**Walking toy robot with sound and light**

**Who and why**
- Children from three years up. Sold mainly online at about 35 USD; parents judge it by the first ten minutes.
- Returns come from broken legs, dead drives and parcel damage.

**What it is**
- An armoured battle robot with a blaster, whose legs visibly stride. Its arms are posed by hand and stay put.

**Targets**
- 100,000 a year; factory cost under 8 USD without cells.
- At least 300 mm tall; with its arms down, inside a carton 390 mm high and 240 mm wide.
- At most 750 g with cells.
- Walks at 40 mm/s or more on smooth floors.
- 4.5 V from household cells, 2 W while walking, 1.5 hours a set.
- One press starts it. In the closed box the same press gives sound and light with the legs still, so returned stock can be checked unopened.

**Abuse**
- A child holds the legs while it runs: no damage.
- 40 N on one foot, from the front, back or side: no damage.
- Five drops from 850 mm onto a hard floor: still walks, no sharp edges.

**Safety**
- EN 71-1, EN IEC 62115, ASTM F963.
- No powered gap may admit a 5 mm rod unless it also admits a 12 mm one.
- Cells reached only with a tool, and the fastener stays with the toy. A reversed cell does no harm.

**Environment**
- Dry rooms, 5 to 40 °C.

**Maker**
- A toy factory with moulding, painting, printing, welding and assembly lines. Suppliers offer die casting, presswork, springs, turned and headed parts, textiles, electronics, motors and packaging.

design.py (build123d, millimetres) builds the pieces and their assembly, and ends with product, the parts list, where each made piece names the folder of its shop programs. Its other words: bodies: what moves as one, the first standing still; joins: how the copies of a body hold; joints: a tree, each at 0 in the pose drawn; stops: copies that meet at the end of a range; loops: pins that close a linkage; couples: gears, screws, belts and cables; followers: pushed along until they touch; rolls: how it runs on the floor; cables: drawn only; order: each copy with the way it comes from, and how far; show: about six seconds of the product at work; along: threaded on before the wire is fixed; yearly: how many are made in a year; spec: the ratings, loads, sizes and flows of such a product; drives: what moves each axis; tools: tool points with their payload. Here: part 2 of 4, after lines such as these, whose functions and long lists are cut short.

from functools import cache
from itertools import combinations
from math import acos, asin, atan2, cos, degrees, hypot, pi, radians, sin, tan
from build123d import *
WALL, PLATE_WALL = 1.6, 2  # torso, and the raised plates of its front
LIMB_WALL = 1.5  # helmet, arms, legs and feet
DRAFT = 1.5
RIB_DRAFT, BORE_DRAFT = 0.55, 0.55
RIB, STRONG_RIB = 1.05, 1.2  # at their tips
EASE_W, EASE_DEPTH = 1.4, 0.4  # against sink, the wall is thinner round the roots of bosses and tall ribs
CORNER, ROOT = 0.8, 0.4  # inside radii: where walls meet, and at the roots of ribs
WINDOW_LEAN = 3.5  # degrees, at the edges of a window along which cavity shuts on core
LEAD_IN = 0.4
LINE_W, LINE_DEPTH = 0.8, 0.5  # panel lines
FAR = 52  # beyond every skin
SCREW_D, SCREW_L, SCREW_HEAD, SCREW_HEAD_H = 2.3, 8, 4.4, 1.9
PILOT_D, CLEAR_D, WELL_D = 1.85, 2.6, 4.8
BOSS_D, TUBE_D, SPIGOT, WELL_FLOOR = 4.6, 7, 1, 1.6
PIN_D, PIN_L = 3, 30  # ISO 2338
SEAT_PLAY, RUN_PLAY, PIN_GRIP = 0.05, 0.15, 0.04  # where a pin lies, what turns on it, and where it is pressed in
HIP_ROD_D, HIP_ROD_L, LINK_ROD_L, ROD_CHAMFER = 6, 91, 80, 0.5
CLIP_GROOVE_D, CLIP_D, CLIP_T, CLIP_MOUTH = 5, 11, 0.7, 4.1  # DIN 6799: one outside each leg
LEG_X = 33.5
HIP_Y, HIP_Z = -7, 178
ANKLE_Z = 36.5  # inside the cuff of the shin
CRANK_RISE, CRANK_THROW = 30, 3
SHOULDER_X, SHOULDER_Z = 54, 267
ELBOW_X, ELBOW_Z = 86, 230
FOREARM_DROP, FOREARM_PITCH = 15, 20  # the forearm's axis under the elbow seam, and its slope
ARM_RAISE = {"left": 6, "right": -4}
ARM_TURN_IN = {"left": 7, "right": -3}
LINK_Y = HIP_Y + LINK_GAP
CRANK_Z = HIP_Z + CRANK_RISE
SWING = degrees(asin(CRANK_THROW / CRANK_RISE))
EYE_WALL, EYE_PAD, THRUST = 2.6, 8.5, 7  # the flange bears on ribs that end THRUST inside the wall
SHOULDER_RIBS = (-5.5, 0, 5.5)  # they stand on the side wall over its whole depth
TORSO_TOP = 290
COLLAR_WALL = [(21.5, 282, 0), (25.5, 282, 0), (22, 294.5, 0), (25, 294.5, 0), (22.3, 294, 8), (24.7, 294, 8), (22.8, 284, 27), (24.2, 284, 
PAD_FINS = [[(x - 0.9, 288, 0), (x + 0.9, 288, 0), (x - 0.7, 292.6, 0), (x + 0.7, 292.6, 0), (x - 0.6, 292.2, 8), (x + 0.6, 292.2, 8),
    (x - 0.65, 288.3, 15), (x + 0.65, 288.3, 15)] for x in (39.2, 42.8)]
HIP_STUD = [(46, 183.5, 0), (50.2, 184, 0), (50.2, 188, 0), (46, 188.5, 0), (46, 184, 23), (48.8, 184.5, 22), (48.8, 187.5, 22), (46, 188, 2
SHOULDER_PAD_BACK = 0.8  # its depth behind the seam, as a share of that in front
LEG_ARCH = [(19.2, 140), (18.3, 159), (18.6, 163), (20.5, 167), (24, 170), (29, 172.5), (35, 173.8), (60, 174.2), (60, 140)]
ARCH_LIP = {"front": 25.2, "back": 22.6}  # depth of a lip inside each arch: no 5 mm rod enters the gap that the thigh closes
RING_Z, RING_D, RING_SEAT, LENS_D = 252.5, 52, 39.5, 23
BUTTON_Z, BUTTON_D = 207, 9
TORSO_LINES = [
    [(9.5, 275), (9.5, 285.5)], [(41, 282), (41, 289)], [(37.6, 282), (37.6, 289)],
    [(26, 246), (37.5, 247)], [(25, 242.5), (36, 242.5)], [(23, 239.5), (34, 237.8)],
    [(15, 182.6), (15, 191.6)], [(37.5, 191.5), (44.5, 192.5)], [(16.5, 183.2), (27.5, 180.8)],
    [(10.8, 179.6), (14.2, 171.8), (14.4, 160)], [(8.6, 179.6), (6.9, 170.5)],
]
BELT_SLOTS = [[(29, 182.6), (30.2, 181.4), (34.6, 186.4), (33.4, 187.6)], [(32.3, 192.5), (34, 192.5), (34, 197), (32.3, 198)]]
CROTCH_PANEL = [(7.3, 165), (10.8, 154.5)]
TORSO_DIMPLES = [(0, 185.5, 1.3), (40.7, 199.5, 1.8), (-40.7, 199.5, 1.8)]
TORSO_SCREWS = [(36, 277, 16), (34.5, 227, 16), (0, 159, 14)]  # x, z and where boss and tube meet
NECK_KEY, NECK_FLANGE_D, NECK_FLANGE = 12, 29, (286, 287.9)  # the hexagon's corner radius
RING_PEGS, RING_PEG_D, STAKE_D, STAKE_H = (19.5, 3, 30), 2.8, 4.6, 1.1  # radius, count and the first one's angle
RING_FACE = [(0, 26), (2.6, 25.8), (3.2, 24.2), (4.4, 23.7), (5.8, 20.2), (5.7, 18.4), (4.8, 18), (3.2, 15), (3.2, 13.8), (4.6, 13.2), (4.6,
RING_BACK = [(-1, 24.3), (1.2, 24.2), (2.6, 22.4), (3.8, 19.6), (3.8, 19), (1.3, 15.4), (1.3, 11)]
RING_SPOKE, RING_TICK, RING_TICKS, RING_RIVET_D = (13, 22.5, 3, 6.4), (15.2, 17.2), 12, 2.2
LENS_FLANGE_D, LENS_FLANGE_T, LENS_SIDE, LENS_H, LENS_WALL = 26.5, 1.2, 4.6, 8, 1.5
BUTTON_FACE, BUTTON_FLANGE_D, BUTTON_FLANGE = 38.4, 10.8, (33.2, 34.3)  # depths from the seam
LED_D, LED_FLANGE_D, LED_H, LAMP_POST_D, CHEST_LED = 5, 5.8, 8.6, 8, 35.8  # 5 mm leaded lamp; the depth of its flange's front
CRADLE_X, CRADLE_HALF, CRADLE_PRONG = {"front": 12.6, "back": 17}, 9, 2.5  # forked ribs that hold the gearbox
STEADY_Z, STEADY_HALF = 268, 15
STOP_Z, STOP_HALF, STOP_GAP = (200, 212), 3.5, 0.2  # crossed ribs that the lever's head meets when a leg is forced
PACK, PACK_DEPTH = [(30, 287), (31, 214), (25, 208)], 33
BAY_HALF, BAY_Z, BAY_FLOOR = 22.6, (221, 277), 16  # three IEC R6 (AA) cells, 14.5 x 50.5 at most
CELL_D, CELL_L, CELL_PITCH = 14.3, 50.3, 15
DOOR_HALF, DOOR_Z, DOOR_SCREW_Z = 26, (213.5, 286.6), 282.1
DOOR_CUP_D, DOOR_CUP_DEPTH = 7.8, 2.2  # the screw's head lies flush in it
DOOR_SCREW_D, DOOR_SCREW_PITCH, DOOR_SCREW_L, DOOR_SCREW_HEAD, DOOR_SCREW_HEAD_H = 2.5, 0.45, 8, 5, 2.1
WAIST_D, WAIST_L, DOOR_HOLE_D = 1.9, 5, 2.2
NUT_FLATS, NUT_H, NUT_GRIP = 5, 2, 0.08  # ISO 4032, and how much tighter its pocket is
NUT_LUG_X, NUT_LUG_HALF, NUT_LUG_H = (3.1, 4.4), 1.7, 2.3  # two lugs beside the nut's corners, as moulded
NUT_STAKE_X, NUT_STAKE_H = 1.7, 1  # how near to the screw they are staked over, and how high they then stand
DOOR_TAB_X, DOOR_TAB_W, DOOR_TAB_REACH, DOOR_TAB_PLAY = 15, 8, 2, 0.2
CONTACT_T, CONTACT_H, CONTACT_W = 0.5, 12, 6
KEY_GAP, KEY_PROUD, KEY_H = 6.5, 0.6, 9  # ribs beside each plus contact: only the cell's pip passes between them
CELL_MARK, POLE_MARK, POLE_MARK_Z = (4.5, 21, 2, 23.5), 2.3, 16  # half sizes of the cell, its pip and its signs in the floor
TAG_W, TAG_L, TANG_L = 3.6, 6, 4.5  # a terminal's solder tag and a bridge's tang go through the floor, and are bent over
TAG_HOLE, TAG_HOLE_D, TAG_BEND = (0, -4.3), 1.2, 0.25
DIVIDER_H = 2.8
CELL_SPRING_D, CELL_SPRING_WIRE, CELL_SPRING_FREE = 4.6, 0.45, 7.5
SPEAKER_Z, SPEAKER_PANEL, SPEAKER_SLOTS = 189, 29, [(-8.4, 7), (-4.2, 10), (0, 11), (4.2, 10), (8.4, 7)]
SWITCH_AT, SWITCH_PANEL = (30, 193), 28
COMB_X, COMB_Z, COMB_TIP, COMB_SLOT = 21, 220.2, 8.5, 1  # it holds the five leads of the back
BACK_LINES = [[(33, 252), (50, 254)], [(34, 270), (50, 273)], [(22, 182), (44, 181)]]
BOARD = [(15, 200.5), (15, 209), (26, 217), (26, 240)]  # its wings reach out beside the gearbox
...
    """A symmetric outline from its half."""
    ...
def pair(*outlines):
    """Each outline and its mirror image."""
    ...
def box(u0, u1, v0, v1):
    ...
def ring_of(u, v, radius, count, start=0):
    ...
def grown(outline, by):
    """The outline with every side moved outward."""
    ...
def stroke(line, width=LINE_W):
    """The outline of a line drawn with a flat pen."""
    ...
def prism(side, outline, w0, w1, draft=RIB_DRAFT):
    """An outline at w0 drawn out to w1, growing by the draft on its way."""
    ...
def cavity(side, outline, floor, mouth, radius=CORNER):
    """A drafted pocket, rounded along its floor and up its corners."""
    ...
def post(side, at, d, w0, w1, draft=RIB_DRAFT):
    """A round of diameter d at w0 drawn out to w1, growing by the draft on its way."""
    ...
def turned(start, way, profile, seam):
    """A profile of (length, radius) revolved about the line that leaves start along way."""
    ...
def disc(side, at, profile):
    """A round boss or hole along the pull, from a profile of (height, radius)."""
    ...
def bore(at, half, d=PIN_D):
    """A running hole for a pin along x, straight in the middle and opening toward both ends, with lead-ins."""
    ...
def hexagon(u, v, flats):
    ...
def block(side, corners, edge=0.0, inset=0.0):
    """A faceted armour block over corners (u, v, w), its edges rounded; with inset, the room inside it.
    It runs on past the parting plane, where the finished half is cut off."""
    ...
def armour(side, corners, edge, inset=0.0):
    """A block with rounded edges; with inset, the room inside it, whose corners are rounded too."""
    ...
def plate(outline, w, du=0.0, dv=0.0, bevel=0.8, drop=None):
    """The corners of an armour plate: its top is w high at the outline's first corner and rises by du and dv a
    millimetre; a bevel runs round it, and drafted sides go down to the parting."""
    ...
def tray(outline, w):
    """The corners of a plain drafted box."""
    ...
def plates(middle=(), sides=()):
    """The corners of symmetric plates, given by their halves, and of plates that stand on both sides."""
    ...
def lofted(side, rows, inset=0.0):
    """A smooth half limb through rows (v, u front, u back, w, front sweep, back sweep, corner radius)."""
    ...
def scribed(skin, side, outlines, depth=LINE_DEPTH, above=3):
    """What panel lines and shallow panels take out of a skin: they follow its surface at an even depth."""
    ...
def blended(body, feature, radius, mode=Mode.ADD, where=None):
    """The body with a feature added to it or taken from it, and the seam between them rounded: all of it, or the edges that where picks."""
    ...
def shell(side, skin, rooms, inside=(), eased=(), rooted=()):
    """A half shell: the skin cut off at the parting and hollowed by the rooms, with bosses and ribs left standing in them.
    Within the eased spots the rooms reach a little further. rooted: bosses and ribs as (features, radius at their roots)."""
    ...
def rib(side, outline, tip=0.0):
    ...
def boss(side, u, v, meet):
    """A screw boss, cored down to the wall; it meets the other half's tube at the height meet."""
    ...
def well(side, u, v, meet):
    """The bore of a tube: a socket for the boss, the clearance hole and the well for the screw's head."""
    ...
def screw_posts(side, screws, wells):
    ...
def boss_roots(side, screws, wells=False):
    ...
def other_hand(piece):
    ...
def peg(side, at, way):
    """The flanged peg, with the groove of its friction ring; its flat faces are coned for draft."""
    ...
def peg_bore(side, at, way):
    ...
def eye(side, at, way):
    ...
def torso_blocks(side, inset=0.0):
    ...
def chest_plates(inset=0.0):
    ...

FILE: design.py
def back_plates(inset=0.0):
    x, z = SWITCH_AT
    pads = [plate(ring_of(0, SPEAKER_Z, 17.3, 8, 22.5), SPEAKER_PANEL), plate(box(x - 8, x + 8, z - 5, z + 5), SWITCH_PANEL)]
    pack = tray(whole(PACK), PACK_DEPTH - inset)  # its room ends under the ledge of the door
    return [armour(BACK, pack, 1.2, inset), *(block(BACK, corners, 0, inset) for corners in pads)]


def level_rib(x0, x1, z, thick=RIB):
    return box(x0, x1, z - thick / 2, z + thick / 2)


def upright_rib(x, z0, z1, thick=RIB):
    return box(x - thick / 2, x + thick / 2, z0, z1)


def torso_ribs(side):
    """The ribs that bear each shoulder's flange, and the cradles of the gearbox's hip bosses."""
    x, depth, boss_d = (CRADLE_X["front"], -HIP_Y, HIP_BOSS_D) if side is FRONT else (CRADLE_X["back"], LINK_Y, LINK_BOSS_D)
    shoulder = [level_rib(SHOULDER_X - THRUST, SHOULDER_X - 1, SHOULDER_Z + rise) for rise in SHOULDER_RIBS]
    radius = boss_d / 2 + 0.18
    seat = turned(side(-30, HIP_Z, depth), side.u, [(0, radius), (60, radius)], -side.w)
    mouth = prism(side, box(-30, 30, HIP_Z - radius, HIP_Z + radius), depth, depth - 2 * CRADLE_PRONG, 6)
    forks = pair(upright_rib(x, HIP_Z - CRADLE_HALF, HIP_Z + CRADLE_HALF, STRONG_RIB))
    return [*(rib(side, outline) for outline in pair(*shoulder)), *(rib(side, fork, depth - CRADLE_PRONG).cut(seat, mouth) for fork in forks)]


def torso_pads(side):
    """The pad round each shoulder's eye, the stops of the leg levers, and the lips along the leg arches."""
    eyes = pair(box(SHOULDER_X - EYE_WALL, SHOULDER_X, SHOULDER_Z - EYE_PAD, SHOULDER_Z + EYE_PAD))
    reach = max(half * cos(radians(SWING)) + (z - HIP_Z) * sin(radians(SWING)) for z, half in LEVER_ALONG) + STOP_GAP
    stops = pair(upright_rib(LEG_X, *STOP_Z, STRONG_RIB), level_rib(LEG_X - STOP_HALF, LEG_X + STOP_HALF, sum(STOP_Z) / 2))
    lips = [rib(side, outline, ARCH_LIP["front" if side is FRONT else "back"]) for outline in pair(stroke(LEG_ARCH[1:-1], 2 * STRONG_RIB))]
    return [*(rib(side, outline) for outline in eyes), *(rib(side, outline, reach + HIP_Y * side.w.Y) for outline in stops), *lips]


def shoulder_roots(side):
    spot = box(SHOULDER_X - THRUST - EASE_W, SHOULDER_X - EYE_WALL - 1.8, SHOULDER_Z + SHOULDER_RIBS[0] - 2, SHOULDER_Z + SHOULDER_RIBS[-1] + 2)
    return [prism(side, outline, 2, FAR, 0) for outline in pair(spot)]


def torso_openings(side):
    arches = [prism(side, arch, 32, -2) for arch in pair(LEG_ARCH)]
    eyes = [eye(side, (way * SHOULDER_X, SHOULDER_Z), (-way, 0, 0)) for way in (1, -1)]
    return [*arches, *eyes, prism(UP, ring_of(0, 0, NECK_KEY + 0.12, 6), NECK_FLANGE[0], TORSO_TOP + 1, 0)]


def make_torso_front():
    side = FRONT
    with BuildPart() as skin:
        add([*torso_blocks(side), *chest_plates(), *(block(side, corners) for corners in pair(COLLAR_WALL))])
        lines = [*pair(*map(stroke, TORSO_LINES), *BELT_SLOTS), whole(CROTCH_PANEL), *(ring_of(*dimple, 6) for dimple in TORSO_DIMPLES)]
        add(scribed(skin.part, side, lines), mode=Mode.SUBTRACT)
        add([block(side, corners) for corners in pair(*PAD_FINS, HIP_STUD)])
    motor_case = prism(side, box(-MOTOR_CASE_W - 0.15, MOTOR_CASE_W + 0.15, STEADY_Z - 3, STEADY_Z + 3), MOTOR_CASE_HALF - HIP_Y + 0.05, 0)
    steady = rib(side, level_rib(-STEADY_HALF, STEADY_HALF, STEADY_Z, STRONG_RIB), 12).cut(motor_case)
    board_screws = whole([(BOARD_SCREW_X, BOARD_SCREW_Z)])
    board_bosses = [post(side, at, BOSS_D, BOARD_FRONT, FAR) for at in board_screws]
    seat_floor = post(side, (0, RING_Z), RING_D + 2 * STRONG_RIB, RING_SEAT - WALL, FAR)
    lamp_socket = post(side, (0, RING_Z), LAMP_POST_D, CHEST_LED, FAR)
    chest_bosses, crotch_boss = screw_posts(side, whole(TORSO_SCREWS[:2]), False), boss(side, *TORSO_SCREWS[2])
    inside = [*chest_bosses, *torso_pads(side), *board_bosses, seat_floor]
    with BuildPart() as front:
        add(shell(side, skin.part, [*torso_blocks(side, WALL), *chest_plates(PLATE_WALL)], inside,
            [*boss_roots(side, whole(TORSO_SCREWS)), *shoulder_roots(side)], [([*torso_ribs(side), steady, crotch_boss, lamp_socket], ROOT)]))
        add([*torso_openings(side), post(side, (0, RING_Z), RING_D + 0.3, RING_SEAT, FAR)], mode=Mode.SUBTRACT)
        holes = [((0, RING_Z), LED_D + 0.2), ((0, BUTTON_Z), BUTTON_D + 0.6), *(((x, RING_Z + z), RING_PEG_D + 0.2) for x, z in ring_of(0, 0, *RING_PEGS))]
        add([post(side, at, d, 33, FAR, 0) for at, d in holes], mode=Mode.SUBTRACT)
        add(post(side, (0, BUTTON_Z), BUTTON_FLANGE_D + 0.6, BUTTON_FLANGE[1] + 0.6, 30), mode=Mode.SUBTRACT)
        add([post(side, at, PILOT_D, BOARD_FRONT - 0.2, BOARD_BACK + SCREW_L + 1, -BORE_DRAFT) for at in board_screws], mode=Mode.SUBTRACT)
    return front.part


def bay_ends():
    """Each end wall of the bay, and the way that the cells lie from it."""
    return zip(BAY_Z, (1, -1))


def cells():
    """Each cell's place across the bay, and the way that its plus end points."""
    return [(k * CELL_PITCH, -1 if k else 1) for k in (1, 0, -1)]


def bay_pocket():
    """The room for the cells, less the dividers between them and the ribs that keep a reversed cell off its plus contact."""
    pocket = prism(BACK, box(-BAY_HALF, BAY_HALF, *BAY_Z), BAY_FLOOR, FAR)
    pocket = pocket.fillet(CORNER, [edge for edge in pocket.edges() if abs(edge.center().X) > 1 and edge.center().Y < FAR - 1])
    dividers = pair(upright_rib(CELL_PITCH / 2, BAY_Z[0] + CONTACT_T + 0.3, BAY_Z[1] - CONTACT_T - 0.3, STRONG_RIB))
    keys = [upright_rib(x + hand * (KEY_GAP + RIB) / 2, BAY_Z[way > 0] + way, BAY_Z[way > 0] - way * (CONTACT_T + KEY_PROUD))
        for x, way in cells() for hand in (1, -1)]
    return pocket.cut(*(prism(BACK, outline, BAY_FLOOR + DIVIDER_H, BAY_FLOOR - 1, 0) for outline in dividers),
        *(prism(BACK, outline, BAY_FLOOR + KEY_H, BAY_FLOOR - 1) for outline in keys))


def bay_marks(x, way):
    """A cell with its pip, its plus and its minus, sunk into the floor."""
    (wide, long, pip, tip), middle = CELL_MARK, sum(BAY_Z) / 2
    cell = [(x + u, middle + way * v) for u, v in whole([(wide, -long), (wide, long), (pip, long), (pip, tip)])]
    plus, minus = middle + way * POLE_MARK_Z, middle - way * POLE_MARK_Z
    signs = [*(level_rib(x - POLE_MARK, x + POLE_MARK, z) for z in (plus, minus)), upright_rib(x, plus - POLE_MARK, plus + POLE_MARK)]
    return prism(BACK, cell, BAY_FLOOR - EASE_DEPTH, BAY_FLOOR + 1, 0).cut(*(prism(BACK, sign, BAY_FLOOR - 1, BAY_FLOOR + 2, 0) for sign in signs))


NUT_SEAT = PACK_DEPTH - DOOR_CUP_DEPTH - WAIST_L


def nut_lugs(mouth, staked):
    """They are moulded upright, and staked over the door's nut: the screwdriver can't push it into the torso."""
    (inner, outer), z = NUT_LUG_X, (DOOR_SCREW_Z - NUT_LUG_HALF, DOOR_SCREW_Z + NUT_LUG_HALF)
    if staked:
        return [prism(BACK, head, NUT_SEAT - NUT_H, mouth - NUT_STAKE_H, 0) for head in pair(box(NUT_STAKE_X, outer, *z))]
    return [prism(BACK, lug, mouth, mouth - NUT_LUG_H, -RIB_DRAFT) for lug in pair(box(inner, outer, *z))]


def make_torso_back(staked=True):
    side, ledge, cup, screw = BACK, PACK_DEPTH - WALL, DOOR_CUP_D / 2 + 0.2, (0, DOOR_SCREW_Z)
    cup_floor, nut_mouth = ledge - DOOR_CUP_DEPTH, NUT_SEAT - NUT_H - LEAD_IN
    with BuildPart() as skin:
        add([*torso_blocks(side), *back_plates(), *(block(side, [(x, z, depth * SHOULDER_PAD_BACK) for x, z, depth in corners])
            for corners in pair(COLLAR_WALL, *PAD_FINS, HIP_STUD))])
        add(scribed(skin.part, side, pair(*map(stroke, BACK_LINES))), mode=Mode.SUBTRACT)
    tub = rib(side, box(-BAY_HALF - WALL, BAY_HALF + WALL, BAY_Z[0] - WALL, BAY_Z[1] + WALL), BAY_FLOOR - WALL)
    nut_boss = [rib(side, box(-half, half, BAY_Z[1], 300), tip) for half, tip in ((cup + WALL, cup_floor - WALL), (NUT_FLATS / 2 + 2, nut_mouth))]
    steady = rib(side, level_rib(-7, 7, STEADY_Z, STRONG_RIB), HIP_Y + MOTOR_CASE_HALF + 0.05)
    comb = prism(side, level_rib(COMB_X - 2.5, COMB_X + 2.5, COMB_Z), COMB_TIP, BAY_FLOOR - 1)
    comb = comb.cut(prism(side, upright_rib(COMB_X, COMB_Z - 2, COMB_Z + 2, COMB_SLOT), BAY_FLOOR - WALL, 0))
    rim = SPEAKER_PANEL - WALL - 1
    speaker_seat = post(side, (0, SPEAKER_Z), SPEAKER_D + 5, rim - 1.5,
        FAR).cut(disc(side, (0, SPEAKER_Z), [(rim - 2, SPEAKER_D / 2 + 0.1), (rim, SPEAKER_D / 2 + 0.1), (rim, SPEAKER_OPEN / 2),
        (FAR + 1, SPEAKER_OPEN / 2)]))
    x, z = SWITCH_AT
    body = box(x - SWITCH_L / 2, x + SWITCH_L / 2, z - SWITCH_W / 2, z + SWITCH_W / 2)
    switch_frame = rib(side, grown(body, STRONG_RIB + 0.15), SWITCH_PANEL - WALL - 2.8).cut(prism(side, grown(body, 0.15), 15, FAR + 1, 0))
    inside = [*torso_pads(side), *nut_boss, speaker_seat, switch_frame]
    rooted = [([tub], CORNER), ([*screw_posts(side, whole(TORSO_SCREWS), True), *torso_ribs(side), steady], ROOT)]
    with BuildPart() as back:
        add(shell(side, skin.part, [*torso_blocks(side, WALL), *back_plates(WALL)], inside, shoulder_roots(side), rooted))
        add(comb)
        add([*torso_openings(side), *(well(side, *screw) for screw in whole(TORSO_SCREWS))], mode=Mode.SUBTRACT)
        add([bay_pocket(), prism(side, box(-DOOR_HALF - 0.2, DOOR_HALF + 0.2, DOOR_Z[0] - 0.2, 300), ledge, FAR, 0)], mode=Mode.SUBTRACT)
        add([bay_marks(*cell) for cell in cells()], mode=Mode.SUBTRACT)
        add(prism(side, box(-cup, cup, DOOR_SCREW_Z - cup, 300), cup_floor, FAR, 0), mode=Mode.SUBTRACT)
        tab_slots = pair(box(DOOR_TAB_X - DOOR_TAB_W / 2 - 0.3, DOOR_TAB_X + DOOR_TAB_W / 2 + 0.3, DOOR_Z[0] - DOOR_TAB_REACH,
            DOOR_Z[0] + 2 * DOOR_TAB_REACH + 0.4))
        tag_slots = [box(way * x - TAG_W / 2 - 0.2, way * x + TAG_W / 2 + 0.2, z, z + way * (CONTACT_T + TAG_BEND)) for z, way in bay_ends()
            for x in (CELL_PITCH, -CELL_PITCH / 2)]
        add([prism(side, slot, ledge - WALL - 0.5, ledge, 0) for slot in tab_slots], mode=Mode.SUBTRACT)
        add([prism(side, slot, BAY_FLOOR - WALL - 1, BAY_FLOOR + 0.5, 0) for slot in tag_slots], mode=Mode.SUBTRACT)
        pocket = hexagon(*screw, NUT_FLATS - NUT_GRIP)
        add([prism(side, pocket, NUT_SEAT, nut_mouth - 1, 0), prism(side, pocket, nut_mouth + LEAD_IN, nut_mouth - 0.01, 20),
            post(side, screw, DOOR_SCREW_D + 0.4, NUT_SEAT - 1, FAR)], mode=Mode.SUBTRACT)
        add(nut_lugs(nut_mouth, staked))
        grille = [box(-half, half, SPEAKER_Z + rise - 1.1, SPEAKER_Z + rise + 1.1) for rise, half in SPEAKER_SLOTS]
        run = (SWITCH_LEVER[0] + SWITCH_TRAVEL + 1) / 2
        lever_slot = box(x - run, x + run, z - SWITCH_LEVER[1] / 2 - 0.4, z + SWITCH_LEVER[1] / 2 + 0.4)
        add([prism(side, slot, 24, FAR, 0) for slot in [*grille, lever_slot]], mode=Mode.SUBTRACT)
        ticks = [upright_rib(x + k * SWITCH_STEP, z + 2.4, z + 4.2, LINE_W) for k in (-1, 0, 1)]
        add([prism(side, tick, SWITCH_PANEL - LINE_DEPTH, FAR, 0) for tick in ticks], mode=Mode.SUBTRACT)
    return back.part


def make_battery_door():
    """It swings out about its tabs, and takes its screw with it."""
    side, under, screw = BACK, PACK_DEPTH - WALL, (0, DOOR_SCREW_Z)
    with BuildPart() as door:
        add(prism(side, box(-DOOR_HALF, DOOR_HALF, *DOOR_Z), under, PACK_DEPTH, -DRAFT))
        tabs = pair(box(DOOR_TAB_X - DOOR_TAB_W / 2, DOOR_TAB_X + DOOR_TAB_W / 2, DOOR_Z[0] - DOOR_TAB_REACH, DOOR_Z[0] + 1.8))
        add([prism(side, tab, under - DOOR_TAB_PLAY, under - DOOR_TAB_PLAY - WALL, 0) for tab in tabs])
        roots = pair(box(DOOR_TAB_X - DOOR_TAB_W / 2, DOOR_TAB_X + DOOR_TAB_W / 2, DOOR_Z[0], DOOR_Z[0] + 1.8))
        add([prism(side, root, under - 1, under + 1, 0) for root in roots])
        grip = [box(-9, 9, z, z + 1.2) for z in range(268, 277, 3)]
        add([prism(side, line, PACK_DEPTH - LINE_DEPTH, FAR, 0) for line in grip], mode=Mode.SUBTRACT)
        add(post(side, screw, DOOR_CUP_D, under, under - DOOR_CUP_DEPTH, -DRAFT))
        add([post(side, screw, DOOR_HOLE_D, 0, FAR, 0), post(side, screw, DOOR_SCREW_HEAD + 0.4, PACK_DEPTH - DOOR_CUP_DEPTH, FAR)], mode=Mode.SUBTRACT)
    return door.part


def make_chest_ring(staked=True):
    """The pegs are moulded long, and staked inside the chest once the lens lies under the ring."""
    inner, outer, width, high = RING_SPOKE
    head = disc(UP, (0, 0), [(-WALL - STAKE_H, STAKE_D / 2 - 0.6), (-WALL - 0.4, STAKE_D / 2), (-WALL, STAKE_D / 2)])
    tail = head if staked else post(UP, (0, 0), RING_PEG_D, -WALL, -WALL - head.volume / (pi * RING_PEG_D**2 / 4), -1)
    with BuildPart() as ring:
        add(disc(UP, (0, 0), RING_FACE))
        with PolarLocations(0, 4, 45):
            add(prism(UP, box(inner, outer, -width / 2, width / 2), high, 1, 8))
        with PolarLocations(0, 4, 45):
            add(prism(UP, box(inner + 1, outer - 3, -LINE_W / 2, LINE_W / 2), high - LINE_DEPTH, FAR, 0), mode=Mode.SUBTRACT)
        with PolarLocations(outer - width / 2, 4, 45):
            add(post(UP, (0, 0), RING_RIVET_D, high + LINE_DEPTH, high - 0.2, 15))
        ticks = [stroke([ring_of(0, 0, radius, RING_TICKS, 15)[k] for radius in RING_TICK]) for k in range(RING_TICKS) if k % 3 != 1]
        add(scribed(ring.part, UP, ticks, above=1.5), mode=Mode.SUBTRACT)
        add([disc(UP, (0, 0), RING_BACK), post(UP, (0, 0), LENS_D + 0.3, 5, -1, 1)], mode=Mode.SUBTRACT)
        with PolarLocations(*RING_PEGS):
            add([post(UP, (0, 0), RING_PEG_D, -WALL, 0.5, 1), post(UP, (0, 0), RING_PEG_D + 1, 0, 4.2, 1), tail])
    return ring.part


def make_chest_lens():
    radius = LENS_D / 2
    with BuildPart() as lens:
        with BuildSketch(Plane.XZ):
            with BuildLine():
                Polyline((radius - LENS_WALL - 0.1, LENS_SIDE - 0.9), (radius - LENS_WALL, 0), (LENS_FLANGE_D / 2, 0),
                    (LENS_FLANGE_D / 2, LENS_FLANGE_T), (radius, LENS_FLANGE_T), (radius - 0.1, LENS_SIDE))
                for rim, top in (((radius - 0.1, LENS_SIDE), LENS_H), ((radius - LENS_WALL - 0.1, LENS_SIDE - 0.9), LENS_H - LENS_WALL)):
                    TangentArc((0, top), rim, tangent=(1, 0))
                Line((0, LENS_H), (0, LENS_H - LENS_WALL))
            make_face()
        revolve(axis=Axis.Z)
    return lens.part


def make_belly_button():
    """It is pushed onto the square head of the tactile switch; its flange keeps it inside the belly."""
    under, over, face = (depth - BOARD_FRONT for depth in (*BUTTON_FLANGE, BUTTON_FACE))
    radius, stem = BUTTON_D / 2, TACT_H - 2.6
    with BuildPart() as button:
        add(disc(UP, (0, 0), [(under, BUTTON_FLANGE_D / 2), (over, BUTTON_FLANGE_D / 2), (over, radius), (face, radius - 0.1)]))
        fillet(button.edges().group_by(Axis.Z)[-1], 1.2)
        add(post(UP, (0, 0), BUTTON_D - 2.2, under - 1, face - 1.5, -1), mode=Mode.SUBTRACT)
        add(post(UP, (0, 0), 4.6, stem, face - 1, 0.5))
        half = TACT_HEAD / 2 - 0.02
        add([prism(UP, box(-half, half, -half, half), stem - 1, TACT_H, 0), post(UP, (0, 0), 1.8, TACT_H - 1, face - 1.5, 0)], mode=Mode.SUBTRACT)
    return button.part


TERMINAL = whole([(TAG_W / 2, -TAG_L), (TAG_W / 2, 0), (CONTACT_W / 2, 0), (CONTACT_W / 2, CONTACT_H)])
BRIDGE = whole([(TAG_W / 2, -TANG_L), (TAG_W / 2, KEY_H + 0.4), ((CELL_PITCH - CONTACT_W) / 2, KEY_H + 0.4), ((CELL_PITCH - CONTACT_W) / 2, 0),
    ((CELL_PITCH + CONTACT_W) / 2, 0), ((CELL_PITCH + CONTACT_W) / 2, CONTACT_H)])  # it steps over the ribs beside the plus contact


def contact(outline, holes, bent):
    """It is stamped flat; its tag is bent over under the floor of the bay."""
    start, radius = TAG_BEND - WALL, TAG_BEND + CONTACT_T
    with BuildPart() as strip:
        with BuildSketch() as blank:
            Polygon(outline, align=None)
            fillet(blank.vertices(), CONTACT_T)
            for at in holes:
                with Locations(at):
                    Circle(TAG_HOLE_D / 2, mode=Mode.SUBTRACT)
        extrude(amount=CONTACT_T)
        if bent:
            allowance, edge = (radius - CONTACT_T / 2) * pi / 2, Axis((0, start, radius), (-1, 0, 0))
            tip = strip.part.split(Plane.XZ.offset(allowance - start))
            split(bisect_by=Plane.XZ.offset(-start), keep=Keep.BOTTOM)
            revolve(strip.faces().sort_by(Axis.Y)[0], edge, 90)
            add(tip.moved(Pos(0, allowance, 0)).rotate(edge, 90))
    return strip.part


def make_cell_bridge(bent=True):
    return contact(BRIDGE, [], bent)


def make_cell_terminal(bent=True):
    return contact(TERMINAL, [TAG_HOLE], bent)


def coil(outer, wire, length):
    with BuildPart() as spring:
        with BuildSketch():
            Circle(outer / 2)
            Circle(outer / 2 - wire, mode=Mode.SUBTRACT)
        extrude(amount=length)
    return spring.part


CELL_SPRING_L = BAY_Z[1] - BAY_Z[0] - CELL_L - 2 * CONTACT_T


def make_cell_spring():
    return coil(CELL_SPRING_D, CELL_SPRING_WIRE, CELL_SPRING_L)


def board_holes():
    """Every hole as (x, y, diameter), with the tactile switch at the origin."""
    screws = [(x, BOARD_SCREW_Z - BUTTON_Z, CLEAR_D) for x in (BOARD_SCREW_X, -BOARD_SCREW_X)]
    legs = [(x * TACT_LEGS[0] / 2, y * TACT_LEGS[1] / 2, 1.1) for x in (1, -1) for y in (1, -1)]
    pins = [(x, z + k * SOCKET_PITCH - BUTTON_Z, SOCKET_HOLE_D) for ways, x, z in SOCKETS.values() for k in range(ways)]
    return screws, legs, pins


def make_board():
    with BuildPart() as board:
        with BuildSketch() as outline:
            Polygon([(x, z - BUTTON_Z) for x, z in whole(BOARD)], align=None)
            fillet(outline.vertices(), BOARD_CORNER)
            for x, y, d in sum(board_holes(), []):
                with Locations((x, y)):
                    Circle(d / 2, mode=Mode.SUBTRACT)
        extrude(amount=BOARD_T)
    return board.part


# ---- Head
def skull(side, inset=0.0):
    return block(side, whole([*SKULL_RIM, *(SKULL_FRONT if side is FRONT else SKULL_BACK)]), SKULL_EDGE, inset)


def helmet_blocks(side, inset=0.0):
    face = [whole(JAW), whole(CREST), *pair(BROW, HORN),
        *plates(HELMET_MIDDLE_PLATES[:1])] if side is FRONT else pair([(x, z, depth * 0.8) for x, z, depth in HORN])
    return [skull(side, inset), *(armour(side, corners, 0, inset) for corners in pair(EAR)), *(armour(side, corners, 0.8, inset) for corners in face)]


def neck(side):
    """It stands on the torso; its hexagon keys it, and its flange lies under the torso's top."""
    low, high = NECK_FLANGE
    column = [(TORSO_TOP + 0.05, 8), (TORSO_TOP + 0.25, NECK_D / 2), (NECK_TOP, NECK_D / 2)]
    flange = [(low, 6), (low + 0.2, NECK_FLANGE_D / 2), (high, NECK_FLANGE_D / 2), (high + 0.2, 8)]
    return [*(turned((0, 0, 0), UP.w, profile, -side.w) for profile in (column, flange)),
        prism(UP, ring_of(0, 0, NECK_KEY, 6), low + 0.5, TORSO_TOP + 1, 0)]


def neck_bore(side):
    narrow, wide = NECK_KEY * cos(pi / 6) - LIMB_WALL, NECK_D / 2 - LIMB_WALL
    return turned((0, 0, 0), UP.w, [(NECK_FLANGE[0] - 1, narrow), (TORSO_TOP + LIMB_WALL, narrow), (TORSO_TOP + LIMB_WALL + 0.3, wide),
        (NECK_TOP, wide), (NECK_TOP + 4, narrow)], -side.w)


def helmet_half(side, details, lines, inside):
    with BuildPart() as skin:
        add([*helmet_blocks(side), *neck(side)])
        add([block(side, corners) for corners in [*pair(EAR_FIN, JAW_STUD), *details]])
        add([scribed(skin.part, side, lines), *(prism(side, notch, -2, 10) for notch in pair(box(*EAR_NOTCH)))], mode=Mode.SUBTRACT)
    return shell(side, skin.part, [*helmet_blocks(side, LIMB_WALL), neck_bore(side)], inside,
        rooted=[(screw_posts(side, HELMET_SCREWS, side is BACK), ROOT)])

def make_helmet_front():
    lines = [*pair(*map(stroke, HELMET_LINES), *(ring_of(*at, LAMP_STUD_R, 6) for at in LAMP_STUDS)), whole(CREST_PANEL), ring_of(*CREST_DIAL, 12)]
    window_frame = rib(FRONT, grown(whole(VISOR), STRONG_RIB + 0.2), 10).cut(skull(FRONT, LIMB_WALL))
    with BuildPart() as helmet:
        add(helmet_half(FRONT, plates(HELMET_MIDDLE_PLATES[1:], HELMET_SIDE_PLATES), lines, [window_frame]))
        add(prism(FRONT, whole(VISOR), 3, FAR), mode=Mode.SUBTRACT)
    return helmet.part


def make_helmet_back():
    at = (0, EYE_LED_Z)
    socket = disc(BACK, at, [(-EYE_LED - 2, LED_FLANGE_D / 2 + 0.1), (-EYE_LED, LED_FLANGE_D / 2 + 0.1), (-EYE_LED, 2.4), (FAR + 1, 1.8)])
    wire_slot = prism(BACK, box(-6, 6, EYE_LED_Z - 1.3, EYE_LED_Z + 1.3), 6, -EYE_LED - 2)
    lamp_post = post(BACK, at, LAMP_POST_D, -EYE_LED - 1, FAR).cut(socket, wire_slot)
    visor_posts = [post(BACK, at, 3.4, 0.05 - VISOR_PEG_END, FAR) for at in whole([VISOR_PEG])]
    with BuildPart() as helmet:
        add(helmet_half(BACK, [], pair(*map(stroke, HELMET_BACK_LINES)), [lamp_post, *visor_posts]))
        add([well(BACK, *screw) for screw in HELMET_SCREWS], mode=Mode.SUBTRACT)
    return helmet.part


def make_visor():
    """It fills the helmet's window, laps behind it, and is held there by two posts of the helmet's back."""
    outline, lap = whole(VISOR), LIMB_WALL + 0.05
    with BuildPart() as visor:
        add(skull(FRONT, VISOR_SET_IN) & prism(FRONT, grown(outline, -0.15), VISOR_PEG_END, 30, -RIB_DRAFT))
        add(skull(FRONT, lap) & prism(FRONT, grown(outline, VISOR_LAP), VISOR_PEG_END, 30, -RIB_DRAFT))
        pegs = [post(FRONT, at, 3, 0, FAR) for at in whole([VISOR_PEG])]
        add(skull(FRONT, lap + VISOR_T).cut(*pegs), mode=Mode.SUBTRACT)
    return visor.part


# ---- Arms
ALONG = Vector(0, -cos(radians(FOREARM_PITCH)), -sin(radians(FOREARM_PITCH)))
ABOVE = ALONG.cross(Vector(1, 0, 0))
FORE_LEFT, FORE_RIGHT = (Side(ALONG, ABOVE, (way, 0, 0), (0, 0, -FOREARM_DROP)) for way in (1, -1))
HAND_BACK, HAND_PALM = (Side(ALONG, ABOVE, (way, 0, 0), (FIST_SEAM, 0, -FOREARM_DROP)) for way in (1, -1))


def upper_arm_blocks(side, inset=0.0):
    return [*(armour(side, corners, 1.2, inset) for corners in (PAULDRON, ARM_HUB, BICEP)),
        *(block(side, corners, 0, inset) for corners in [*ARM_FLAPS, plate(*ARM_BADGE)])]


@cache
def upper_arm_half(side):
    shoulder = (SHOULDER_X, SHOULDER_Z), (-1, 0, 0)
    facing = side.w * cos(radians(ARM_DISC_TILT)) + side.v * sin(radians(ARM_DISC_TILT))
    with BuildPart() as skin:
        add([*upper_arm_blocks(side), peg(side, *shoulder)])
        add([block(side, tray(stroke([(x - 0.6, z - 0.3), (x + 3, z + 1.6)], 2.2), depth)) for x, z, depth in ARM_RIBS])
        add(scribed(skin.part, side, [*map(stroke, ARM_LINES), FLAP_PANEL]), mode=Mode.SUBTRACT)
        add([turned(side(*ARM_DISC), facing, ARM_DISC_SHAPE, side.u), *(block(side, tray(box(*fin), depth)) for *fin, depth in ARM_FINS)])
    bearings = [level_rib(60, 110, ELBOW_Z + THRUST - RIB / 2), box(ELBOW_X - EYE_PAD, ELBOW_X + EYE_PAD, ELBOW_Z, ELBOW_Z + EYE_WALL)]
    with BuildPart() as arm:
        add(shell(side, skin.part, [*upper_arm_blocks(side, LIMB_WALL), peg_bore(side, *shoulder)], [rib(side, outline) for outline in bearings],
            boss_roots(side, ARM_SCREWS, side is BACK), [(screw_posts(side, ARM_SCREWS, side is BACK), ROOT)]))
        add(eye(side, (ELBOW_X, ELBOW_Z), (0, 0, 1)), mode=Mode.SUBTRACT)
        if side is BACK:
            add([well(side, *screw) for screw in ARM_SCREWS], mode=Mode.SUBTRACT)
    return arm.part


def make_left_arm_front():
    return upper_arm_half(FRONT)


def make_left_arm_back():
    return upper_arm_half(BACK)


def make_right_arm_front():
    return other_hand(upper_arm_half(FRONT))


def make_right_arm_back():
    return other_hand(upper_arm_half(BACK))


def forearm_blocks(side, upright, inset=0.0):
    bodies = [block(upright, ELBOW_BLOCK, 2.5, inset), block(side, FOREARM, 2.5, inset), block(side, tray(CUFF, CUFF_HALF), 2.5, inset)]
    return [*bodies, armour(side, FOREARM_GUARD, 0, inset)]


def barrel(side, rise, profile):
    return turned(side(0, rise), side.u, profile, -side.w)


def blaster_skin(side):
    barrels = [barrel(side, BLASTER_RISE, BARREL), barrel(side, UNDER_BARREL_RISE, UNDER_BARREL)]
    rings = [barrel(side, BLASTER_RISE + 3, [(u - 1.8, 8.2), (u - 1, 9.7), (u + 1, 9.7), (u + 1.8, 8.2)]) for u in BARREL_RIBS]
    ribs = [block(side, tray(box(u - 1.1, u + 1.1, 36, 42.3), 5)) for u in SIGHT_RIBS]
    return [*barrels, *(block(side, corners, 1.2) for corners in (BLASTER_BODY, SIGHT, SIDE_POD)), *rings, *ribs]


def blaster_rooms(side):
    """The hollows of both barrels and of the blocks, and the pocket that keys the muzzle's flange."""
    barrels = [barrel(side, BLASTER_RISE, BARREL_ROOM), barrel(side, UNDER_BARREL_RISE, [(103, 1), (104, 2.2), (UNDER_BARREL[-1][0] + 1, 2.2)])]
    key = box(MUZZLE_START - 0.15, MUZZLE_START + MUZZLE_FLANGE_T + 0.15, BLASTER_RISE - MUZZLE_KEY - 0.15, BLASTER_RISE + MUZZLE_KEY + 0.15)
    flat = (MUZZLE_KEY + 0.15) * cos(pi / 6)
    pocket = block(side, [*((*p, 0) for p in key), *((u, (v + BLASTER_RISE) / 2, flat) for u, v in grown(key, -0.06))])
    return [*barrels, *(armour(side, corners, 1.2, LIMB_WALL) for corners in (BLASTER_BODY, SIGHT, SIDE_POD)), pocket]


def forearm_half(inner, armed=False):
    """A half of a left forearm, with the blaster if it is armed; the inner one has the screw wells."""
    side, upright = (FORE_RIGHT, RIGHT) if inner else (FORE_LEFT, LEFT)
    screws = FOREARM_SCREWS + BLASTER_SCREWS if armed else FOREARM_SCREWS
    elbow, proud = ((0, 0), (0, 0, 1)), ELBOW_PLATE_W[inner]
    elbow_plate, groove_floor = plate(ELBOW_PLATE, proud), block(side, tray(CUFF, CUFF_HALF), 2.5, LINE_DEPTH - 0.1)
    with BuildPart() as skin:
        add([*forearm_blocks(side, upright), peg(upright, *elbow)])
        add([block(upright, elbow_plate), block(side, plate(*FOREARM_PLATE)),
            post(upright, ELBOW_CAP, ELBOW_CAP_D, proud + ELBOW_CAP_H, proud - 1, 8)])
        add([prism(side, upright_rib(u, -20, 20, LINE_W), -3, 20) - groove_floor for u in CUFF_GROOVES], mode=Mode.SUBTRACT)
        add([prism(side, upright_rib(u, low, high, STRONG_RIB), wide, -0.4) for u, low, high, wide in FOREARM_RIBS])
        add([prism(upright, level_rib(*sizes, STRONG_RIB), proud - 0.6, 10) for sizes in ELBOW_RIBS])
        if armed:
            add(blaster_skin(side))
    high, wide = FIST_NECK
    rooms = [*forearm_blocks(side, upright, LIMB_WALL), block(upright, elbow_plate, 0, LIMB_WALL), peg_bore(upright, *elbow)]
    with BuildPart() as forearm:
        add(shell(side, skin.part, rooms + blaster_rooms(side) if armed else rooms, screw_posts(side, screws, inner),
            boss_roots(side, screws, inner)))
        add(prism(side, box(WRIST - 3, WRIST + 1, -high - 0.1, high + 0.1), wide + 0.15, -1, WINDOW_LEAN), mode=Mode.SUBTRACT)
        if inner:
            add([well(side, *screw) for screw in screws], mode=Mode.SUBTRACT)
    return forearm.part


def make_left_forearm_outer():
    return forearm_half(False)


def make_left_forearm_inner():
    return forearm_half(True)


def make_right_forearm_outer():
    return other_hand(forearm_half(False, armed=True))


def make_right_forearm_inner():
    return other_hand(forearm_half(True, armed=True))


def finger(height, reach, wide):
    outline = box(FINGER_ROOT, reach, height - FINGER_T / 2, height + FINGER_T / 2)
    return [*((*p, 0) for p in outline), *((*p, wide - 2.5) for p in grown(outline, -wide / 60)),
        *((min(u, reach - 2.5), v, wide) for u, v in grown(outline, -0.6))]


@cache
def fist_half(palm):
    side, across = (HAND_PALM, FIST_SEAM) if palm else (HAND_BACK, -FIST_SEAM)
    bodies = [[*FIST_RIM, *FIST_PALM], THUMB] if palm else [[*FIST_RIM, *FIST_BACK]]
    wrist = box(WRIST - 3.5, WRIST + 4, -FIST_NECK[0], FIST_NECK[0])
    flange = box(WRIST - LIMB_WALL - 2.4, WRIST - LIMB_WALL - 0.4, -FIST_FLANGE[0], FIST_FLANGE[0])
    with BuildPart() as skin:
        add([block(side, corners, 2) for corners in bodies])
        add([block(side, finger(*sizes, FINGER_W if palm else 5.5), 2.2) for sizes in FINGERS])
        add(scribed(skin.part, side, map(stroke, [THUMB_LINE] if palm else FIST_BACK_LINES)), mode=Mode.SUBTRACT)
        add([prism(side, outline, -0.5, wide + across, -RIB_DRAFT) for outline, (_, wide) in ((wrist, FIST_NECK), (flange, FIST_FLANGE))])
    bore = prism(side, box(WRIST - 6, WRIST + 6, LIMB_WALL - FIST_NECK[0], FIST_NECK[0] - LIMB_WALL), -0.5, FIST_NECK[1] + across - LIMB_WALL,
        -WINDOW_LEAN)
    if palm:
        pegs = [post(side, at, FIST_PEG_D + 2.4, 0, FAR).cut(post(side, at, FIST_PEG_D + 0.14, -1, FAR + 1, -BORE_DRAFT)) for at in FIST_PEGS]
    else:
        pegs = [disc(side, at, [(-3, FIST_PEG_D / 2 - 0.3), (-2.7, FIST_PEG_D / 2), (0, FIST_PEG_D / 2), (0, FIST_PEG_D / 2 + 0.4),
            (FAR, FIST_PEG_D / 2 + 1)]) for at in FIST_PEGS]
    with BuildPart() as fist:
        add(shell(side, skin.part, [*(block(side, corners, 2.3, LIMB_WALL) for corners in bodies), bore], pegs))
    return fist.part


def make_left_fist():
    return fist_half(True)


def make_left_fist_back():
    return fist_half(False)


def make_right_fist():
    return other_hand(fist_half(True))


def make_right_fist_back():
    return other_hand(fist_half(False))


def make_muzzle():
    radius = MUZZLE_D / 2
    with BuildPart() as muzzle:
        with BuildSketch():
            RegularPolygon(MUZZLE_KEY, 6, rotation=30)
            with Locations((0, MUZZLE_KEY)):
                Rectangle(MUZZLE_KEY, 2 * MUZZLE_CLIP, mode=Mode.SUBTRACT)
        extrude(amount=MUZZLE_FLANGE_T)
        add(disc(UP, (0, 0), [(MUZZLE_FLANGE_T, radius), (MUZZLE_L - 0.6, radius - 0.25), (MUZZLE_L, radius - 0.8)]))
        with PolarLocations(radius + 0.3, MUZZLE_FLUTES):
            add(post(UP, (0, 0), 1.9, 7, MUZZLE_L + 1, 1), mode=Mode.SUBTRACT)
        add([post(UP, (0, 0), MUZZLE_D - 4, -1, MUZZLE_L - 2.4, -1), post(UP, (0, 0), 5, MUZZLE_L - 0.7, FAR, 0)], mode=Mode.SUBTRACT)
    return muzzle.part


def arm_place(hand):
    """The upper arm, raised about the shoulder."""
    return Pos(0, 0, SHOULDER_Z) * Rot(X=-ARM_RAISE[hand]) * Pos(0, 0, -SHOULDER_Z)


def forearm_place(hand):
    return arm_place(hand) * Pos(HANDS[hand] * ELBOW_X, 0, ELBOW_Z) * Rot(Z=-HANDS[hand] * ARM_TURN_IN[hand])


# ---- Legs
def leg_posts(side, screws, wells):
    """Bosses pass through the lever; their gussets and the tubes' tips clamp its web."""
    gussets = [rib(side, upright_rib(y, z + way * 1.6, z + way * 4.4), LEVER_WEB) for y, z, meet in screws if meet < 0 and not wells
        for way in (1, -1)]
    return [*screw_posts(side, screws, wells), *gussets]


@cache
def thigh_half(inner):
    """A half of the left thigh; the inner one has the screw wells."""
    side = RIGHT if inner else LEFT
    rows = [(*row[:3], w, *row[4:]) for row, w in zip(THIGH_OUTER, THIGH_INNER_W)] if inner else THIGH_OUTER
    floor = lofted(side, rows, LINE_DEPTH)
    with BuildPart() as skin:
        add(lofted(side, rows))
        add([prism(side, box(-40, 40, z - 0.3, z + 0.3), -3, 20) - floor for z in THIGH_GROOVES], mode=Mode.SUBTRACT)
        add(prism(side, box(-40, 40, *THIGH_Z), -2, 20, -DRAFT), mode=Mode.INTERSECT)
    fork = upright_rib(LINK_Y, LINK_GUIDE_Z - 2, LINK_GUIDE_Z + 2, LINK_W + 2 * LINK_GUIDE_PLAY)
    guide = rib(side, level_rib(LINK_Y - LINK_W, 30, LINK_GUIDE_Z)).cut(prism(side, fork, LINK_HALF + LINK_GUIDE_PLAY, -1, 6))
    with BuildPart() as thigh:
        add(shell(side, skin.part, [lofted(side, rows, LIMB_WALL)], [*leg_posts(side, THIGH_SCREWS, inner), guide],
            boss_roots(side, THIGH_SCREWS, inner)))
        if inner:
            add([prism(side, box(*THIGH_NOTCH, 200), 20, 5), *(well(side, *screw) for screw in THIGH_SCREWS)], mode=Mode.SUBTRACT)
        else:
            add(post(side, (HIP_Y, HIP_Z), CLIP_D + 0.3, 20, 5), mode=Mode.SUBTRACT)
    return thigh.part


def make_left_thigh_outer():
    return thigh_half(False)


def make_left_thigh_inner():
    return thigh_half(True)


def make_right_thigh_outer():
    return other_hand(thigh_half(False))


def make_right_thigh_inner():
    return other_hand(thigh_half(True))


def shin_blocks(side, inset=0.0):
    ends = prism(side, box(-60, 60, SHIN[0][0] + 0.5 + inset, SHIN_TOP - inset), -5, 25, -DRAFT)
    rounded = [armour(side, corners, 1, inset) for corners in (KNEE_GUARD, KNEE_CAP, CALF, ANKLE_GUARD)]
    return [lofted(side, SHIN, inset) & ends, *rounded, *(armour(side, corners, 0, inset) for corners in (ANKLE_BAR, ANKLE_CUFF))]


def shin_half(side):
    """Both legs share the two halves; the one toward -x has the screw wells."""
    wells = side is RIGHT
    strip = [(z, front - SHIN_STRIP, 0, SHIN_STRIP_HALF, sweep * SHIN_STRIP_HALF / w, 1, 0.6) for z, front, _, w, sweep, *_ in SHIN]
    with BuildPart() as skin:
        add([*shin_blocks(side), block(side, SHIN_RIB), disc(side, KNEE, KNEE_DISC), disc(side, ANKLE_STUD, ANKLE_STUD_SHAPE)])
        add(lofted(side, strip) & prism(side, box(-60, 60, 55, 104), -3, 20, 0))
        notches = [stroke(ends, KNEE_NOTCH_W) for ends in zip(*(ring_of(*KNEE, radius, KNEE_NOTCHES, 30) for radius in KNEE_NOTCH))]
        add(scribed(skin.part, side, [*map(stroke, SHIN_LINES), *notches, *(ring_of(*dimple, 8) for dimple in SHIN_DIMPLES)]), mode=Mode.SUBTRACT)
        flutes = ring_of(*ANKLE_STUD, ANKLE_STUD_SHAPE[0][1], STUD_FLUTES, 180 / STUD_FLUTES)
        add([post(side, at, STUD_FLUTE_D, STUD_FLUTE_START, 30, 2) for at in flutes], mode=Mode.SUBTRACT)
        add([block(side, CUFF_PLATE), post(side, HEEL_PEG, HEEL_PEG_D, HEEL_PEG_END, 15, 4)])
    openings = [prism(side, KNEE_SOCKET, KNEE_SOCKET_W, -3, WINDOW_LEAN), prism(UP, grown(whole(FOOT_NECK), ANKLE_PLAY), 30, ANKLE_SOCKET_TOP, 0)]
    guard_back = rib(side, GUARD_BACK).cut(openings[0])
    rooms = [*shin_blocks(side, LIMB_WALL), disc(side, KNEE, KNEE_ROOM), disc(side, ANKLE_STUD, ANKLE_STUD_ROOM), *openings]
    with BuildPart() as shin:
        add(shell(side, skin.part, rooms, [*leg_posts(side, SHIN_SCREWS, wells), guard_back], boss_roots(side, SHIN_SCREWS, wells)))
        if wells:
            add([well(side, *screw) for screw in SHIN_SCREWS], mode=Mode.SUBTRACT)
    return shin.part


def make_shin_left():
    return shin_half(LEFT)


def make_shin_right():
    return shin_half(RIGHT)


def hub(at, half, outside=HUB_D, pin=PIN_D):
    """Half of a pivot hub, and its bore."""
    return post(LEFT, at, outside, 0, half, -RIB_DRAFT), bore(at, half, pin)


def lever_outline(rows):
    return [(HIP_Y + y, z) for y, z in whole([(half, z) for z, half in rows])]


def make_leg_lever():
    """An I-beam from the ankle through the hip to the slot that the crank pin works in."""
    (_, foot), (low, half), (high, _), (neck, wide), *_ = LEVER_ALONG
    travel, solid = CRANK_THROW + CRANK_SLOT / 2 + SLOT_SPARE, HIP_HUB_D / 2 - 1
    inner, at_hip = half - LEVER_FLANGE, half - LEVER_HIP_FLANGE
    lower = [(ANKLE_Z + 1, foot - LEVER_FLANGE + 0.2), (low, inner), (LEVER_WAIST_Z, inner), (HIP_Z - solid, at_hip)]
    upper = [(HIP_Z + solid, at_hip), (high, at_hip), (neck - 2, wide - LEVER_HIP_FLANGE - 0.5)]
    pockets = [*((lever_outline(rows), CORNER) for rows in (lower, upper)), *(([(HIP_Y + y, z) for y, z in rail], ROOT) for rail in pair(LEVER_RAIL_POCKET))]
    slot, head = box(HIP_Y - CRANK_SLOT / 2, HIP_Y + CRANK_SLOT / 2, CRANK_Z - travel, CRANK_Z + travel), LEVER_ACROSS[-1][1]
    hubs = [hub((HIP_Y, HIP_Z), HIP_HUB, HIP_HUB_D, HIP_ROD_D), hub((HIP_Y, ANKLE_Z), ANKLE_HUB)]
    with BuildPart() as lever:
        add(prism(LEFT, lever_outline(LEVER_ALONG), 0, HIP_HUB + 1, -RIB_DRAFT))
        with BuildSketch(Plane.XZ):
            Polygon(whole([(x, z) for z, x in LEVER_ACROSS]), align=None)
        extrude(amount=FAR, both=True, mode=Mode.INTERSECT)
        add([cavity(LEFT, pocket, LEVER_WEB, HIP_HUB + 1, radius) for pocket, radius in pockets], mode=Mode.SUBTRACT)
        add([outside for outside, _ in hubs])
        add([*(hole for _, hole in hubs), prism(LEFT, slot, 0, head + 1), prism(LEFT, slot, head - LEAD_IN, head + 0.1, 35)], mode=Mode.SUBTRACT)
        add([post(LEFT, (y, z), BOSS_D + 0.2, -1, 3, 0) for y, z, meet in [*THIGH_SCREWS, *SHIN_SCREWS] if meet < 0], mode=Mode.SUBTRACT)
        mirror(about=Plane.YZ)
    return lever.part


def make_levelling_link():
    hubs = [hub((LINK_Y, HIP_Z), LINK_HUB), hub((LINK_Y, ANKLE_Z), ANKLE_HUB)]
    with BuildPart() as link:
        add([prism(LEFT, upright_rib(LINK_Y, ANKLE_Z, HIP_Z, LINK_W), 0, LINK_HALF, -DRAFT), *(outside for outside, _ in hubs)])
        add([hole for _, hole in hubs], mode=Mode.SUBTRACT)
        mirror(about=Plane.YZ)
    return link.part


FOOT_UP, FOOT_DOWN = (Side((1, 0, 0), (0, 1, 0), (0, 0, way), (0, 0, SOLE_RIM)) for way in (1, -1))
AXLES, ANKLE_PINS = [FRONT_AXLE, REAR_AXLE], [(HIP_Y, ANKLE_Z), (LINK_Y, ANKLE_Z)]
FOOT_PINS = AXLES + ANKLE_PINS


def forks(y, z):
    """Two forked ribs of the foot shell, open downward, and the saddles that run out from them along the pin."""
    radius, height = (PIN_D + SEAT_PLAY) / 2, z - SOLE_RIM
    seat = turned((-20, y, z), LEFT.w, [(0, radius), (40, radius)], -UP.w)
    mouth = prism(FOOT_UP, box(-20, 20, y - radius, y + radius), height, height - 2 * FORK_PRONG, 10)
    outlines = upright_rib(FORK_X, y - FORK_W / 2, y + FORK_W / 2), level_rib(FORK_X, PIN_END + PIN_STOP / 2, y)
    fork, saddle = (rib(FOOT_UP, outline, height - FORK_PRONG) for outline in outlines)
    crossed = blended(fork, saddle, ROOT, where=lambda edge: edge.length > FORK_W).cut(seat, mouth)
    return [crossed, crossed.mirror(Plane.YZ)]


def make_foot_shell(pinned=True):
    """It carries the robot: the ankle pins are pressed into its ears, and its forks stand on the rollers' axles.
    Side cores form the holes in the ears."""
    side, body = FOOT_UP, whole([*FOOT_RIM, *FOOT_TOP])
    front, rise, fall, back = EAR_Y
    neck = prism(UP, whole(FOOT_NECK), EAR_TOP_Z, 24).cut(prism(UP, whole(NECK_ROOM), 23, FAR),
        prism(LEFT, [(-FAR, NECK_RIM_Z), (front, NECK_RIM_Z), (rise, EAR_TOP_Z + 1), (fall, EAR_TOP_Z + 1), (back, NECK_RIM_Z), (FAR, NECK_RIM_Z),
            (FAR, FAR), (-FAR, FAR)], -FAR, FAR, 0))
    with BuildPart() as skin:
        add([block(side, body, 2.2), block(side, whole(FOOT_STRAP))])
        add(scribed(skin.part, side, [whole(TOE_WINDOW)]), mode=Mode.SUBTRACT)
        ribs = [block(side, body, 2.2).moved(Pos(FOOT_RIB_H, 0, -0.1)) & prism(side, stroke(line, FOOT_RIB_W), 25, -0.4) for line in FOOT_RIBS]
        add([*ribs, *(piece.mirror(Plane.YZ) for piece in ribs)])
        add([block(side, corners) for y, x0, x1, w in TOE_VENTS for corners in pair(plate(box(x0, x1, y, y + 1), w, 0, 0, 0.5))])
        add(blended(skin.part, neck, NECK_ROOT, where=lambda edge: edge.center().Y < FOOT_NECK[-2][1] - 1), mode=Mode.REPLACE)
    front_ties, rear_ties = ([rib(side, outline, z + PIN_D - SOLE_RIM) for outline in pair(level_rib(PIN_END + PIN_STOP - 0.3, 30, y))] for y, z in AXLES)
    gussets = [rib(side, outline, GUSSET_Z - SOLE_RIM) for y, _ in ANKLE_PINS for outline in pair(level_rib(ANKLE_HUB - 1, 30, y))]
    pin_stops = [rib(side, outline, z - 1 - SOLE_RIM) for y, z in AXLES for outline in pair(level_rib(PIN_END, PIN_END + PIN_STOP, y, STRONG_RIB))]
    toe_boss, *bosses = screw_posts(side, FOOT_SCREWS, False)
    rooted = [([*bosses, *forks(*FRONT_AXLE), *forks(*PAWL_PIVOT), *gussets], ROOT), ([*front_ties, *pin_stops], 0)]
    with BuildPart() as foot:
        add(shell(side, skin.part, [block(side, body, 2.2, LIMB_WALL)], [toe_boss, *forks(*REAR_AXLE), *rear_ties], boss_roots(side, FOOT_SCREWS), rooted))
        if pinned:
            add([post(LEFT, at, PIN_D - PIN_GRIP, -FAR, FAR, 0) for at in ANKLE_PINS], mode=Mode.SUBTRACT)
    return foot.part

def make_sole():
    """It bears no load: its posts keep the axles and the pawl in their forks when the foot is lifted."""
    side, deep = FOOT_DOWN, SOLE_RIM - SOLE_UNDER
    corners, wide = tray(grown(whole(FOOT_RIM), SOLE_LIP), deep), ROLLER_HALF + 0.1
    keepers = [post(side, at, KEEPER_D, SOLE_RIM - z + PIN_D / 2 + 0.1, FAR) for y, z in [*AXLES, PAWL_PIVOT] for at in whole([(KEEPER_X, y)])]
    windows = [box(-wide, wide, y - z + 0.6, y + z - 0.6) for y, z in AXLES]
    with BuildPart() as sole:
        add(shell(side, block(side, corners, 1.2), [armour(side, corners, 1.2, LIMB_WALL)],
            rooted=[(screw_posts(side, FOOT_SCREWS, True), CORNER), (keepers, ROOT)]))
        add([*(prism(side, window, deep - LIMB_WALL - 0.3, FAR, 0) for window in windows), *(well(side, *screw) for screw in FOOT_SCREWS)],
            mode=Mode.SUBTRACT)
    return sole.part


def roller_cores(radius, web):
    """The bore and the two ring-shaped hollows that leave a rim, a hub and a web at x = web."""
    rings = [post(LEFT, (0, 0), 2 * radius - 3.6, web + way, way * 12).cut(post(LEFT, (0, 0), 6, web, way * 13, -RIB_DRAFT)) for way in (1, -1)]
    return [*rings, bore((0, 0), ROLLER_HALF)]


def make_rear_roller():
    radius = REAR_AXLE[1]
    with BuildPart() as roller:
        add(disc(LEFT, (0, 0), [(-ROLLER_RIM, radius - 0.5), (0.4 - ROLLER_RIM, radius - 0.11), (0, radius), (ROLLER_RIM - 0.4, radius - 0.11),
            (ROLLER_RIM, radius - 0.5)]))
        add(post(LEFT, (0, 0), HUB_D, -ROLLER_HALF, ROLLER_HALF, 0))
        add(roller_cores(radius, 0), mode=Mode.SUBTRACT)
        add([post(LEFT, (0, radius - GATE_FLUTE + GATE_FLUTE_D / 2), GATE_FLUTE_D, 0, way * ROLLER_HALF) for way in (1, -1)], mode=Mode.SUBTRACT)
    return roller.part


def ratchet_outline():
    """Saw teeth in (y, z); the steep face of the top one looks backward, at the pawl."""
    root, tip = RATCHET_R
    return [p for a, b in zip(ring_of(0, 0, root, RATCHET_TEETH, 90), ring_of(0, 0, tip, RATCHET_TEETH, 90)) for p in (a, b)]


def make_ratchet_roller():
    seat = FRONT_AXLE[1] - TYRE_T
    with BuildPart() as roller:
        add([post(LEFT, (0, 0), 2 * seat + 0.14, RATCHET_X[0], -ROLLER_RIM, -BORE_DRAFT), post(LEFT, (0, 0), HUB_D, -ROLLER_HALF, ROLLER_HALF, 0)])
        add(prism(LEFT, ratchet_outline(), RATCHET_X[0] + 0.9, RATCHET_X[1], 0))
        add(post(LEFT, (0, 0), 2 * RATCHET_R[1] + 0.6, RATCHET_X[0], RATCHET_X[0] + 0.9, 0))
        add(roller_cores(seat - 0.4, 3), mode=Mode.SUBTRACT)
    return roller.part


def make_tyre():
    radius, (start, end) = FRONT_AXLE[1], TYRE_X
    with BuildPart() as tyre:
        add(disc(LEFT, (0, 0), [(start, radius - 0.7), (start + 0.6, radius - 0.07), ((start + end) / 2, radius), (end - 0.6, radius - 0.07),
            (end, radius - 0.7)]))
        add(post(LEFT, (0, 0), 2 * (radius - TYRE_T) - TYRE_GRIP, end, start - 1, -BORE_DRAFT), mode=Mode.SUBTRACT)
    return tyre.part


def make_pawl():
    """About its pivot. Its nose lies by its own weight in the top notch of the ratchet."""
    y, z = FRONT_AXLE[0] - PAWL_PIVOT[0], FRONT_AXLE[1] + RATCHET_R[0] - PAWL_PIVOT[1]
    outline = [(y + 0.15, z + 0.1), (y + 0.15, z + 3.6), (y + 4, z + 5.6), (0, 1.6), (0, -1.4), (y + 6, z + 1.4), (y + 2.4, z + 0.95)]
    with BuildPart() as pawl:
        add([prism(LEFT, outline, *PAWL_X, 0), post(LEFT, (0, 0), PAWL_BAR_D, ROLLER_HALF, PAWL_X[0], 0)])
        add([post(LEFT, (0, 0), PAWL_BAR_D, PAWL_X[0], -ROLLER_HALF, -RIB_DRAFT), post(LEFT, (0, 0), PAWL_PEG_D, -PAWL_PEG_END, PAWL_PEG_END, 0)])
    return pawl.part


# ---- Drive
def gear_face(teeth, shift, turn):
    """An involute gear's outline, with the middle of a tooth at the angle turn."""
    pitch, alpha = MODULE * teeth / 2, radians(PRESSURE_ANGLE)
    base, root, tip = pitch * cos(alpha), pitch + MODULE * (shift - DEDENDUM), pitch + MODULE * min(shift + ADDENDUM, ADDENDUM)
    thick = MODULE * (pi / 2 + 2 * shift * tan(alpha)) - BACKLASH / 2
    foot = base if shift > 0 else root  # a pinion's flank is radial below its base circle

    def flank(radius, middle, way):
        lean = acos(min(base / radius, 1))
        angle = middle + way * (thick / (2 * pitch) + tan(alpha) - alpha - tan(lean) + lean)
        return radius * cos(angle), radius * sin(angle)

    with BuildSketch() as gear:
        with BuildLine():
            for k in range(teeth):
                middle = radians(turn + 360 * k / teeth)
                for way in (-1, 1):
                    ThreePointArc(*(flank(radius, middle, way) for radius in (foot, (foot + tip) / 2, tip)))
                    if foot > root:
                        Line(flank(root, middle, way), flank(foot, middle, way))
                Line(flank(tip, middle, -1), flank(tip, middle, 1))
                Line(flank(root, middle, 1), flank(root, middle + 2 * pi / teeth, -1))
        make_face()
    return gear.face()


def toothed(teeth, x0, x1):
    """A pinion with a tooth straight down, or a wheel with a gap straight up, between two planes across x."""
    face = gear_face(teeth, SHIFT, -90) if teeth == PINION_TEETH else gear_face(teeth, -SHIFT, 90 + 180 / teeth)
    return Solid.extrude(Plane.YZ.offset(x0) * face, (x1 - x0, 0, 0))
